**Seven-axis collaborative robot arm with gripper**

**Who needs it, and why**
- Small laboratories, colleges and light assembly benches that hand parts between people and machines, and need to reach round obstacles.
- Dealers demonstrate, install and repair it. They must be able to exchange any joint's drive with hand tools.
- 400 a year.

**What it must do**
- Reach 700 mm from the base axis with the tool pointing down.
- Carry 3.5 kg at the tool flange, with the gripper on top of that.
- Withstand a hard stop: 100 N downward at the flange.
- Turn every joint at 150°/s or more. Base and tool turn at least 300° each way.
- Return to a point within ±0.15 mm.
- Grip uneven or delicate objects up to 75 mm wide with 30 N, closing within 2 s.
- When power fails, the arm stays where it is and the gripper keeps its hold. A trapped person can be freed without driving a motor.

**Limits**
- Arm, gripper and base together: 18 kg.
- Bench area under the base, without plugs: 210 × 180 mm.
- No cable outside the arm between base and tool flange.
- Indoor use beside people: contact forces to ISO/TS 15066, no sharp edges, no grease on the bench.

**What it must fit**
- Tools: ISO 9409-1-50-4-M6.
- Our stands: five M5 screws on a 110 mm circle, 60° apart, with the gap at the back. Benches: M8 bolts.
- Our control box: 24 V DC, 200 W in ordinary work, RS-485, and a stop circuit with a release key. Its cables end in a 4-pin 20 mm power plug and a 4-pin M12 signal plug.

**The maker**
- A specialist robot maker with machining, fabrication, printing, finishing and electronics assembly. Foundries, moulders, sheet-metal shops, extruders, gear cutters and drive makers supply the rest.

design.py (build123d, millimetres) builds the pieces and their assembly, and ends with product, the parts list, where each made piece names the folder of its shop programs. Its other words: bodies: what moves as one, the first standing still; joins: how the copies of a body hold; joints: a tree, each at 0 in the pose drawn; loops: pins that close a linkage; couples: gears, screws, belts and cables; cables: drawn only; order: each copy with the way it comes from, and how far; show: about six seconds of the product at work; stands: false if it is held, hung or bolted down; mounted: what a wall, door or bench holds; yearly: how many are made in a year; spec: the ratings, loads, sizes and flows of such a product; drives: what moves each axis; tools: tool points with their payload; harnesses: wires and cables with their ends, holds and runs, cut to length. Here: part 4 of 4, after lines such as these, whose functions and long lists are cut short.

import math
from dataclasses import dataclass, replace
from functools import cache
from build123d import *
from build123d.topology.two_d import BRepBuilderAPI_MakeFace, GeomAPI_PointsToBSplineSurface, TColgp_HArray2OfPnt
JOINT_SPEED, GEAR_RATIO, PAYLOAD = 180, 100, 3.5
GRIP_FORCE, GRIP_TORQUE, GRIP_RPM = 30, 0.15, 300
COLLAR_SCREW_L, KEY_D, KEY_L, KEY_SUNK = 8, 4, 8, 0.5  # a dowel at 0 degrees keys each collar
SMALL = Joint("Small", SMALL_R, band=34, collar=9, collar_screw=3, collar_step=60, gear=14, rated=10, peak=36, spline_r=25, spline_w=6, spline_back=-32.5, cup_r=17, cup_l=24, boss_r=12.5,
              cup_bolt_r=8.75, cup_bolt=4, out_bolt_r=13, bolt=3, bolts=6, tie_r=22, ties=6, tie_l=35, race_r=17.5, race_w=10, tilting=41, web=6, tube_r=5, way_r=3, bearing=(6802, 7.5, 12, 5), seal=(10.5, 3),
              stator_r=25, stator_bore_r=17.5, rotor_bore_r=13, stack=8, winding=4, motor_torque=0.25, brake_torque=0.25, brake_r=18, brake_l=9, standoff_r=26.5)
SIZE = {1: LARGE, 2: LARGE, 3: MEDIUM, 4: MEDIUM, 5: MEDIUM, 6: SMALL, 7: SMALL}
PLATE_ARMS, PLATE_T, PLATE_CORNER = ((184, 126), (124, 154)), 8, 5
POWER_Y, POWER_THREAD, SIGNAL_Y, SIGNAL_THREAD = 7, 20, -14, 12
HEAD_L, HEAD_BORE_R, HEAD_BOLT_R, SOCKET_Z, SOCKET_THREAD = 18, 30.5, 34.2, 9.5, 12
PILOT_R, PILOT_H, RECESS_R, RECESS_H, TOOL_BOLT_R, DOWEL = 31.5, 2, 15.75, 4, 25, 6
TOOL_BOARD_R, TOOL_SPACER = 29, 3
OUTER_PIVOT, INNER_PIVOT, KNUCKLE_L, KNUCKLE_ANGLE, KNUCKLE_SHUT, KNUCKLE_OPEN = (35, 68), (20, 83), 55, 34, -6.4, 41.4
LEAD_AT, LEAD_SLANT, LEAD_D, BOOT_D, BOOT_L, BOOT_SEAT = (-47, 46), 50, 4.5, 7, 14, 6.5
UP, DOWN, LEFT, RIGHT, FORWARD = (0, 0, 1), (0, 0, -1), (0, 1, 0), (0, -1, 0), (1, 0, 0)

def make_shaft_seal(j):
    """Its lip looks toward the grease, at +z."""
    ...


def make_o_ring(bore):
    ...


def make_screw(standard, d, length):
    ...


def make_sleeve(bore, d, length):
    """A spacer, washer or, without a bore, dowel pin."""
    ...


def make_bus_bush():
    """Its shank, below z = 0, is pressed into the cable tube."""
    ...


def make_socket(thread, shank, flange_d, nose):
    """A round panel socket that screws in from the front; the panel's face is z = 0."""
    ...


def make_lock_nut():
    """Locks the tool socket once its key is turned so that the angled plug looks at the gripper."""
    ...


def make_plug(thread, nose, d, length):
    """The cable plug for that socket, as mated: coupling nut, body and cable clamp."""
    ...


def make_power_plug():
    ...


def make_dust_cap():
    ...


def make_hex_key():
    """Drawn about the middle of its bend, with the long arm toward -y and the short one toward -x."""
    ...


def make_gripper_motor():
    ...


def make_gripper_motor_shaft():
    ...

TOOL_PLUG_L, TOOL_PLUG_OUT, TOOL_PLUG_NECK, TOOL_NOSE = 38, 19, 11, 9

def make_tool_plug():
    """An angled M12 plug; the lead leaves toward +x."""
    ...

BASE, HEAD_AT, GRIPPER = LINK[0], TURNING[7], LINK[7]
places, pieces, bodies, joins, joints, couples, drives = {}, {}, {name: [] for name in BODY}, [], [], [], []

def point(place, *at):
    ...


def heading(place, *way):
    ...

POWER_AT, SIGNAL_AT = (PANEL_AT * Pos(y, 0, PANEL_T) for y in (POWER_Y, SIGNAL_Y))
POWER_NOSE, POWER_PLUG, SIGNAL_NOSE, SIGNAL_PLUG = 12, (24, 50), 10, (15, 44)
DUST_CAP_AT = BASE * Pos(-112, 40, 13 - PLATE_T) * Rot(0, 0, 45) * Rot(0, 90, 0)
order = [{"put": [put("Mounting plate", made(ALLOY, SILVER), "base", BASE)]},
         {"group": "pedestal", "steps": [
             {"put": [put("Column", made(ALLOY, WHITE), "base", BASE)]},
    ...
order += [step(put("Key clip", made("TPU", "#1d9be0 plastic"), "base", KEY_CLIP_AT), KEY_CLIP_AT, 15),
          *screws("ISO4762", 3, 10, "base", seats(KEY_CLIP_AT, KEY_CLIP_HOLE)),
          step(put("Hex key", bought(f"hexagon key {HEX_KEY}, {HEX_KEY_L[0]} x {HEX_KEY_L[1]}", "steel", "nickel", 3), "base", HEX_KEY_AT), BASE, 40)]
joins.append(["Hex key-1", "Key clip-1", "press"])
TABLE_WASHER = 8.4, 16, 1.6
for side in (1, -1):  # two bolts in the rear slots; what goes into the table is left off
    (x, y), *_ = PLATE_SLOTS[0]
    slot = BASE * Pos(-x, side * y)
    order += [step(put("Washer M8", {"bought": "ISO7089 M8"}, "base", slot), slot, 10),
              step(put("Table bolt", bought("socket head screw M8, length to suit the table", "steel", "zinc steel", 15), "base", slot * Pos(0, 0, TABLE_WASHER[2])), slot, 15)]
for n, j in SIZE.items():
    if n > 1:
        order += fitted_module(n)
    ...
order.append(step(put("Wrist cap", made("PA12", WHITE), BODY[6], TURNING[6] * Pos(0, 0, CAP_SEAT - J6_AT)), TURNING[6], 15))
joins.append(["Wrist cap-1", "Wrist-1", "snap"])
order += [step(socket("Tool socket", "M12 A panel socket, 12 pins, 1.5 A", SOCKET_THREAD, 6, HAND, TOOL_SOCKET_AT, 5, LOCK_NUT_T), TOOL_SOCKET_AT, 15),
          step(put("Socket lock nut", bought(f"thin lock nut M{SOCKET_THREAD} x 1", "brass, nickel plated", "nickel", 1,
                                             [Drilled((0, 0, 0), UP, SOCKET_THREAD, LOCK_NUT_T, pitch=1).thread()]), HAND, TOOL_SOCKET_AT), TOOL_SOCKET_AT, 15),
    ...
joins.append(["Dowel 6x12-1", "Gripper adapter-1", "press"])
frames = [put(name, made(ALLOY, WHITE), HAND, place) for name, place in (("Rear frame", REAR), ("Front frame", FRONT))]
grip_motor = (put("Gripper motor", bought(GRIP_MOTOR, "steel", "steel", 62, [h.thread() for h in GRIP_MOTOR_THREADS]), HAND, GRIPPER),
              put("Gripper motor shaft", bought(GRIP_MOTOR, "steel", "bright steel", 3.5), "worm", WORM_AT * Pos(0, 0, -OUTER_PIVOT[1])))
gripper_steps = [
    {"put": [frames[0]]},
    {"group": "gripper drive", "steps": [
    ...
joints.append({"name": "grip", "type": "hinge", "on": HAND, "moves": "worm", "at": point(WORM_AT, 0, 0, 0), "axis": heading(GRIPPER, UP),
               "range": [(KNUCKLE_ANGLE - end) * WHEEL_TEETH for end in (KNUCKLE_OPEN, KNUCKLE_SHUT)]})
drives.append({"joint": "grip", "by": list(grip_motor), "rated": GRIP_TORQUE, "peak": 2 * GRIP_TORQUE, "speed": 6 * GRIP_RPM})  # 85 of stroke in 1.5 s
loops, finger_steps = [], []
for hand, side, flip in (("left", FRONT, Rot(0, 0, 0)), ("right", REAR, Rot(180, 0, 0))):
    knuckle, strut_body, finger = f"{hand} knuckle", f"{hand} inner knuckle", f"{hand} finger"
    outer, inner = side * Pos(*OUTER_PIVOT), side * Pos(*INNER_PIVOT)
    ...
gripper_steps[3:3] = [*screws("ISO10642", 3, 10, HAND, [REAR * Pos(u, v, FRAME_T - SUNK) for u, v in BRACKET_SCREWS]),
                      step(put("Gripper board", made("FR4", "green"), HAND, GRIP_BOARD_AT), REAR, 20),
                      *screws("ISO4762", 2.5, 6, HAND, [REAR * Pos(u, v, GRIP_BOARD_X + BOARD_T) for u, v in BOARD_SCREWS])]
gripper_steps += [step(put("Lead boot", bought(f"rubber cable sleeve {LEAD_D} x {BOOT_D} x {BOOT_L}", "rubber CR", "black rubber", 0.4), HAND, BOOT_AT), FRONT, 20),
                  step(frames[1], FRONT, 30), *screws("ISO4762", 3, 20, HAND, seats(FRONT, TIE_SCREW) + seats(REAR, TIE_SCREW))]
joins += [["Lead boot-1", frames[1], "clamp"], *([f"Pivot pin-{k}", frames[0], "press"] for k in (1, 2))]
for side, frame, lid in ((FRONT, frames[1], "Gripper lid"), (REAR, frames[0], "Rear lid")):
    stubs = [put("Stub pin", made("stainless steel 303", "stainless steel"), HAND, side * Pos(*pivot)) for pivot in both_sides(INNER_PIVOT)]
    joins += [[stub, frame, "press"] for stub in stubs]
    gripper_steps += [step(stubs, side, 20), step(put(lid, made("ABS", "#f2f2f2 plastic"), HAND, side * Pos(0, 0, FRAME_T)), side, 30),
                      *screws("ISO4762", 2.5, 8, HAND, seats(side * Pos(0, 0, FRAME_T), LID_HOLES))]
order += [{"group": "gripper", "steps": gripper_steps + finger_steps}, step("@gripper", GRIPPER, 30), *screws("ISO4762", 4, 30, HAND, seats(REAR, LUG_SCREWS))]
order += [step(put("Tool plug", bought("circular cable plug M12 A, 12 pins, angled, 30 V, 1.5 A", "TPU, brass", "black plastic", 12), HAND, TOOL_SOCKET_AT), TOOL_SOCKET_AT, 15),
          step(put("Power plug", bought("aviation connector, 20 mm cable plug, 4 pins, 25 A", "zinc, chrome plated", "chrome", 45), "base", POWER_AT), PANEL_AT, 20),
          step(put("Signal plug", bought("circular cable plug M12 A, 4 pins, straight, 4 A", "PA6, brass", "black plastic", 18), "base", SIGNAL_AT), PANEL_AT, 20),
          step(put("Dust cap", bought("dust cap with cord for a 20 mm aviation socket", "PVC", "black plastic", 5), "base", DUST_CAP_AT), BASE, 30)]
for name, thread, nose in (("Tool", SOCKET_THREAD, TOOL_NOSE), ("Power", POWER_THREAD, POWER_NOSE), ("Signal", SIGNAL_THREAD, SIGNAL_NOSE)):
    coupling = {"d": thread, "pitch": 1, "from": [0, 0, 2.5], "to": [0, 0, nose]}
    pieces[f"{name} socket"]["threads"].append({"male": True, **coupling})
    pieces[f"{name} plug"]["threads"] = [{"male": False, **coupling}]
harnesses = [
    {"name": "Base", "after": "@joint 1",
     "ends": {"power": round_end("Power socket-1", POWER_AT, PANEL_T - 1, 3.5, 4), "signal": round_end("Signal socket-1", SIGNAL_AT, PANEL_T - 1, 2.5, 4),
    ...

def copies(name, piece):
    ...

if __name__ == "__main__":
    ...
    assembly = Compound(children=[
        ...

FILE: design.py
        *copies("Small shaft seal", make_shaft_seal(SMALL)),  # Small shaft seal
        *copies("O-ring 15x1", make_o_ring(15)),  # O-ring 15x1
        *copies("O-ring 12x1", make_o_ring(12)),  # O-ring 12x1
        *copies("O-ring 10x1", make_o_ring(10)),  # O-ring 10x1
        *copies("Dowel 4x8", make_sleeve(0, KEY_D, KEY_L)),  # Dowel 4x8
        *copies("Bus bush", make_bus_bush()),  # Bus bush
        *copies("Lead boot", make_sleeve(LEAD_D, BOOT_D, BOOT_L)),  # Lead boot
        *copies("Tool socket", make_socket(SOCKET_THREAD, 6, 0, TOOL_NOSE)),  # Tool socket
        *copies("Socket lock nut", make_lock_nut()),  # Socket lock nut
        *copies("Board spacer", make_sleeve(3.2, 6, TOOL_SPACER)),  # Board spacer
        *copies("Dowel 6x12", make_sleeve(0, DOWEL, 12)),  # Dowel 6x12
        *copies("Gripper motor", make_gripper_motor()),  # Gripper motor
        *copies("Gripper motor shaft", make_gripper_motor_shaft()),  # Gripper motor shaft
        *copies("Washer M3", make_sleeve(3.2, 7, 0.5)),  # Washer M3
        *copies("Tool plug", make_tool_plug()),  # Tool plug
        *copies("Power plug", make_power_plug()),  # Power plug
        *copies("Signal plug", make_plug(SIGNAL_THREAD, SIGNAL_NOSE, *SIGNAL_PLUG)),  # Signal plug
        *copies("Dust cap", make_dust_cap()),  # Dust cap
        *copies("Hex key", make_hex_key()),  # Hex key
        *copies("Cap screw M3x16", make_screw("ISO4762", 3, 16)),  # Cap screw M3x16
        *copies("Cap screw M2.5x12", make_screw("ISO4762", 2.5, 12)),  # Cap screw M2.5x12
        *copies("Cap screw M3x40", make_screw("ISO4762", 3, 40)),  # Cap screw M3x40
        *copies("Cap screw M4x10", make_screw("ISO4762", 4, 10)),  # Cap screw M4x10
        *copies("Cap screw M2.5x6", make_screw("ISO4762", 2.5, 6)),  # Cap screw M2.5x6
        *copies("Countersunk screw M3x8", make_screw("ISO10642", 3, 8)),  # Countersunk screw M3x8
        *copies("Countersunk screw M4x16", make_screw("ISO10642", 4, 16)),  # Countersunk screw M4x16
        *copies("Cap screw M5x12", make_screw("ISO4762", 5, 12)),  # Cap screw M5x12
        *copies("Cap screw M2.5x10", make_screw("ISO4762", 2.5, 10)),  # Cap screw M2.5x10
        *copies("Cap screw M3x10", make_screw("ISO4762", 3, 10)),  # Cap screw M3x10
        *copies("Cap screw M3x35", make_screw("ISO4762", 3, 35)),  # Cap screw M3x35
        *copies("Countersunk screw M6x14", make_screw("ISO10642", 6, 14)),  # Countersunk screw M6x14
        *copies("Cap screw M2.5x8", make_screw("ISO4762", 2.5, 8)),  # Cap screw M2.5x8
        *copies("Set screw M3x3", make_screw("ISO4026", 3, 3)),  # Set screw M3x3
        *copies("Set screw M4x16", make_screw("ISO4026", 4, 16)),  # Set screw M4x16
        *copies("Cap screw M3x8", make_screw("ISO4762", 3, 8)),  # Cap screw M3x8
        *copies("Button screw M3x6", make_screw("ISO7380", 3, 6)),  # Button screw M3x6
        *copies("Tapping screw 2.9x9.5", make_screw("TAPPING", 2.9, 9.5)),  # Tapping screw 2.9x9.5
        *copies("Countersunk screw M3x10", make_screw("ISO10642", 3, 10)),  # Countersunk screw M3x10
        *copies("Cap screw M3x20", make_screw("ISO4762", 3, 20)),  # Cap screw M3x20
        *copies("Cap screw M4x12", make_screw("ISO4762", 4, 12)),  # Cap screw M4x12
        *copies("Cap screw M4x30", make_screw("ISO4762", 4, 30)),  # Cap screw M4x30
        *copies("Countersunk screw M4x8", make_screw("ISO10642", 4, 8)),  # Countersunk screw M4x8
        *copies("Washer M8", make_sleeve(*TABLE_WASHER)),  # Washer M8
        *copies("Table bolt", make_screw("ISO4762", 8, PLATE_T + TABLE_WASHER[2])),  # Table bolt
        *copies("Set screw M2.5x4", make_screw("ISO4026", 2.5, 4)),  # Set screw M2.5x4
    ])

product = {
    "name": "Seven-axis collaborative robot arm with gripper",
    "yearly": 400,
    "pieces": pieces,
    "bodies": bodies,
    "joins": joins,
    "joints": joints,
    "loops": loops,
    "couples": couples,
    "drives": drives,  # fully stretched and loaded, J2, J3 and J4 work between their rated and peak torques; the drives limit that by I2t and by their thermistors
    "tools": [{"on": "Tool flange-1", "at": point(GRIPPER, 0, 0, 0), "payload_kg": PAYLOAD}],
    "harnesses": harnesses,
    # The cord of the dust cap
    "cables": [{"d": 2, "finish": "black rubber", "through": [["base", point(POWER_AT, POWER_THREAD / 2 + 1.5, 0, 1), heading(POWER_AT, 1, 0, 0.5)],
                                                              ["base", point(DUST_CAP_AT, 0, 0, 0), heading(DUST_CAP_AT, UP)]]}],
    "order": order,
    "show": [{"move": {"J1": 35, "J2": 22, "J4": -6, "J6": -8, "J7": 40}, "seconds": 0.9},
             {"move": {"grip": 1700}, "seconds": 1.5},
             {"move": {"J1": 0, "J2": -10, "J3": 30, "J4": 25, "J5": -60, "J6": -30, "J7": 130}, "seconds": 1},
             {"move": {"J1": -45, "J2": 22, "J3": -15, "J4": -6, "J5": 0, "J6": -8, "J7": -30}, "seconds": 1.4},
             {"move": {"grip": 0}, "seconds": 1.5},
             {"move": {f"J{n}": 0 for n in SIZE}, "seconds": 0.8}],
    "stands": False,
    "mounted": ["Mounting plate-1", "Table bolt-1", "Table bolt-2"],
    "spec": {"grams": 15120, "volts": 24, "watts": 200, "mates": [["Tool flange-1", "PCD 50"], ["Foot-1", "PCD 110"]],
             "loads": [{"on": "Tool flange-1", "newtons": 100, "way": [0, 0, -1]}],  # payload and gripper in a hard stop
             "work": [{"drive": "grip", "by": "motor", "out": "left knuckle", "travel": KNUCKLE_OPEN - KNUCKLE_SHUT, "newtons": 2 * GRIP_FORCE * KNUCKLE_L, "rated": 1000 * GRIP_TORQUE}]},
}
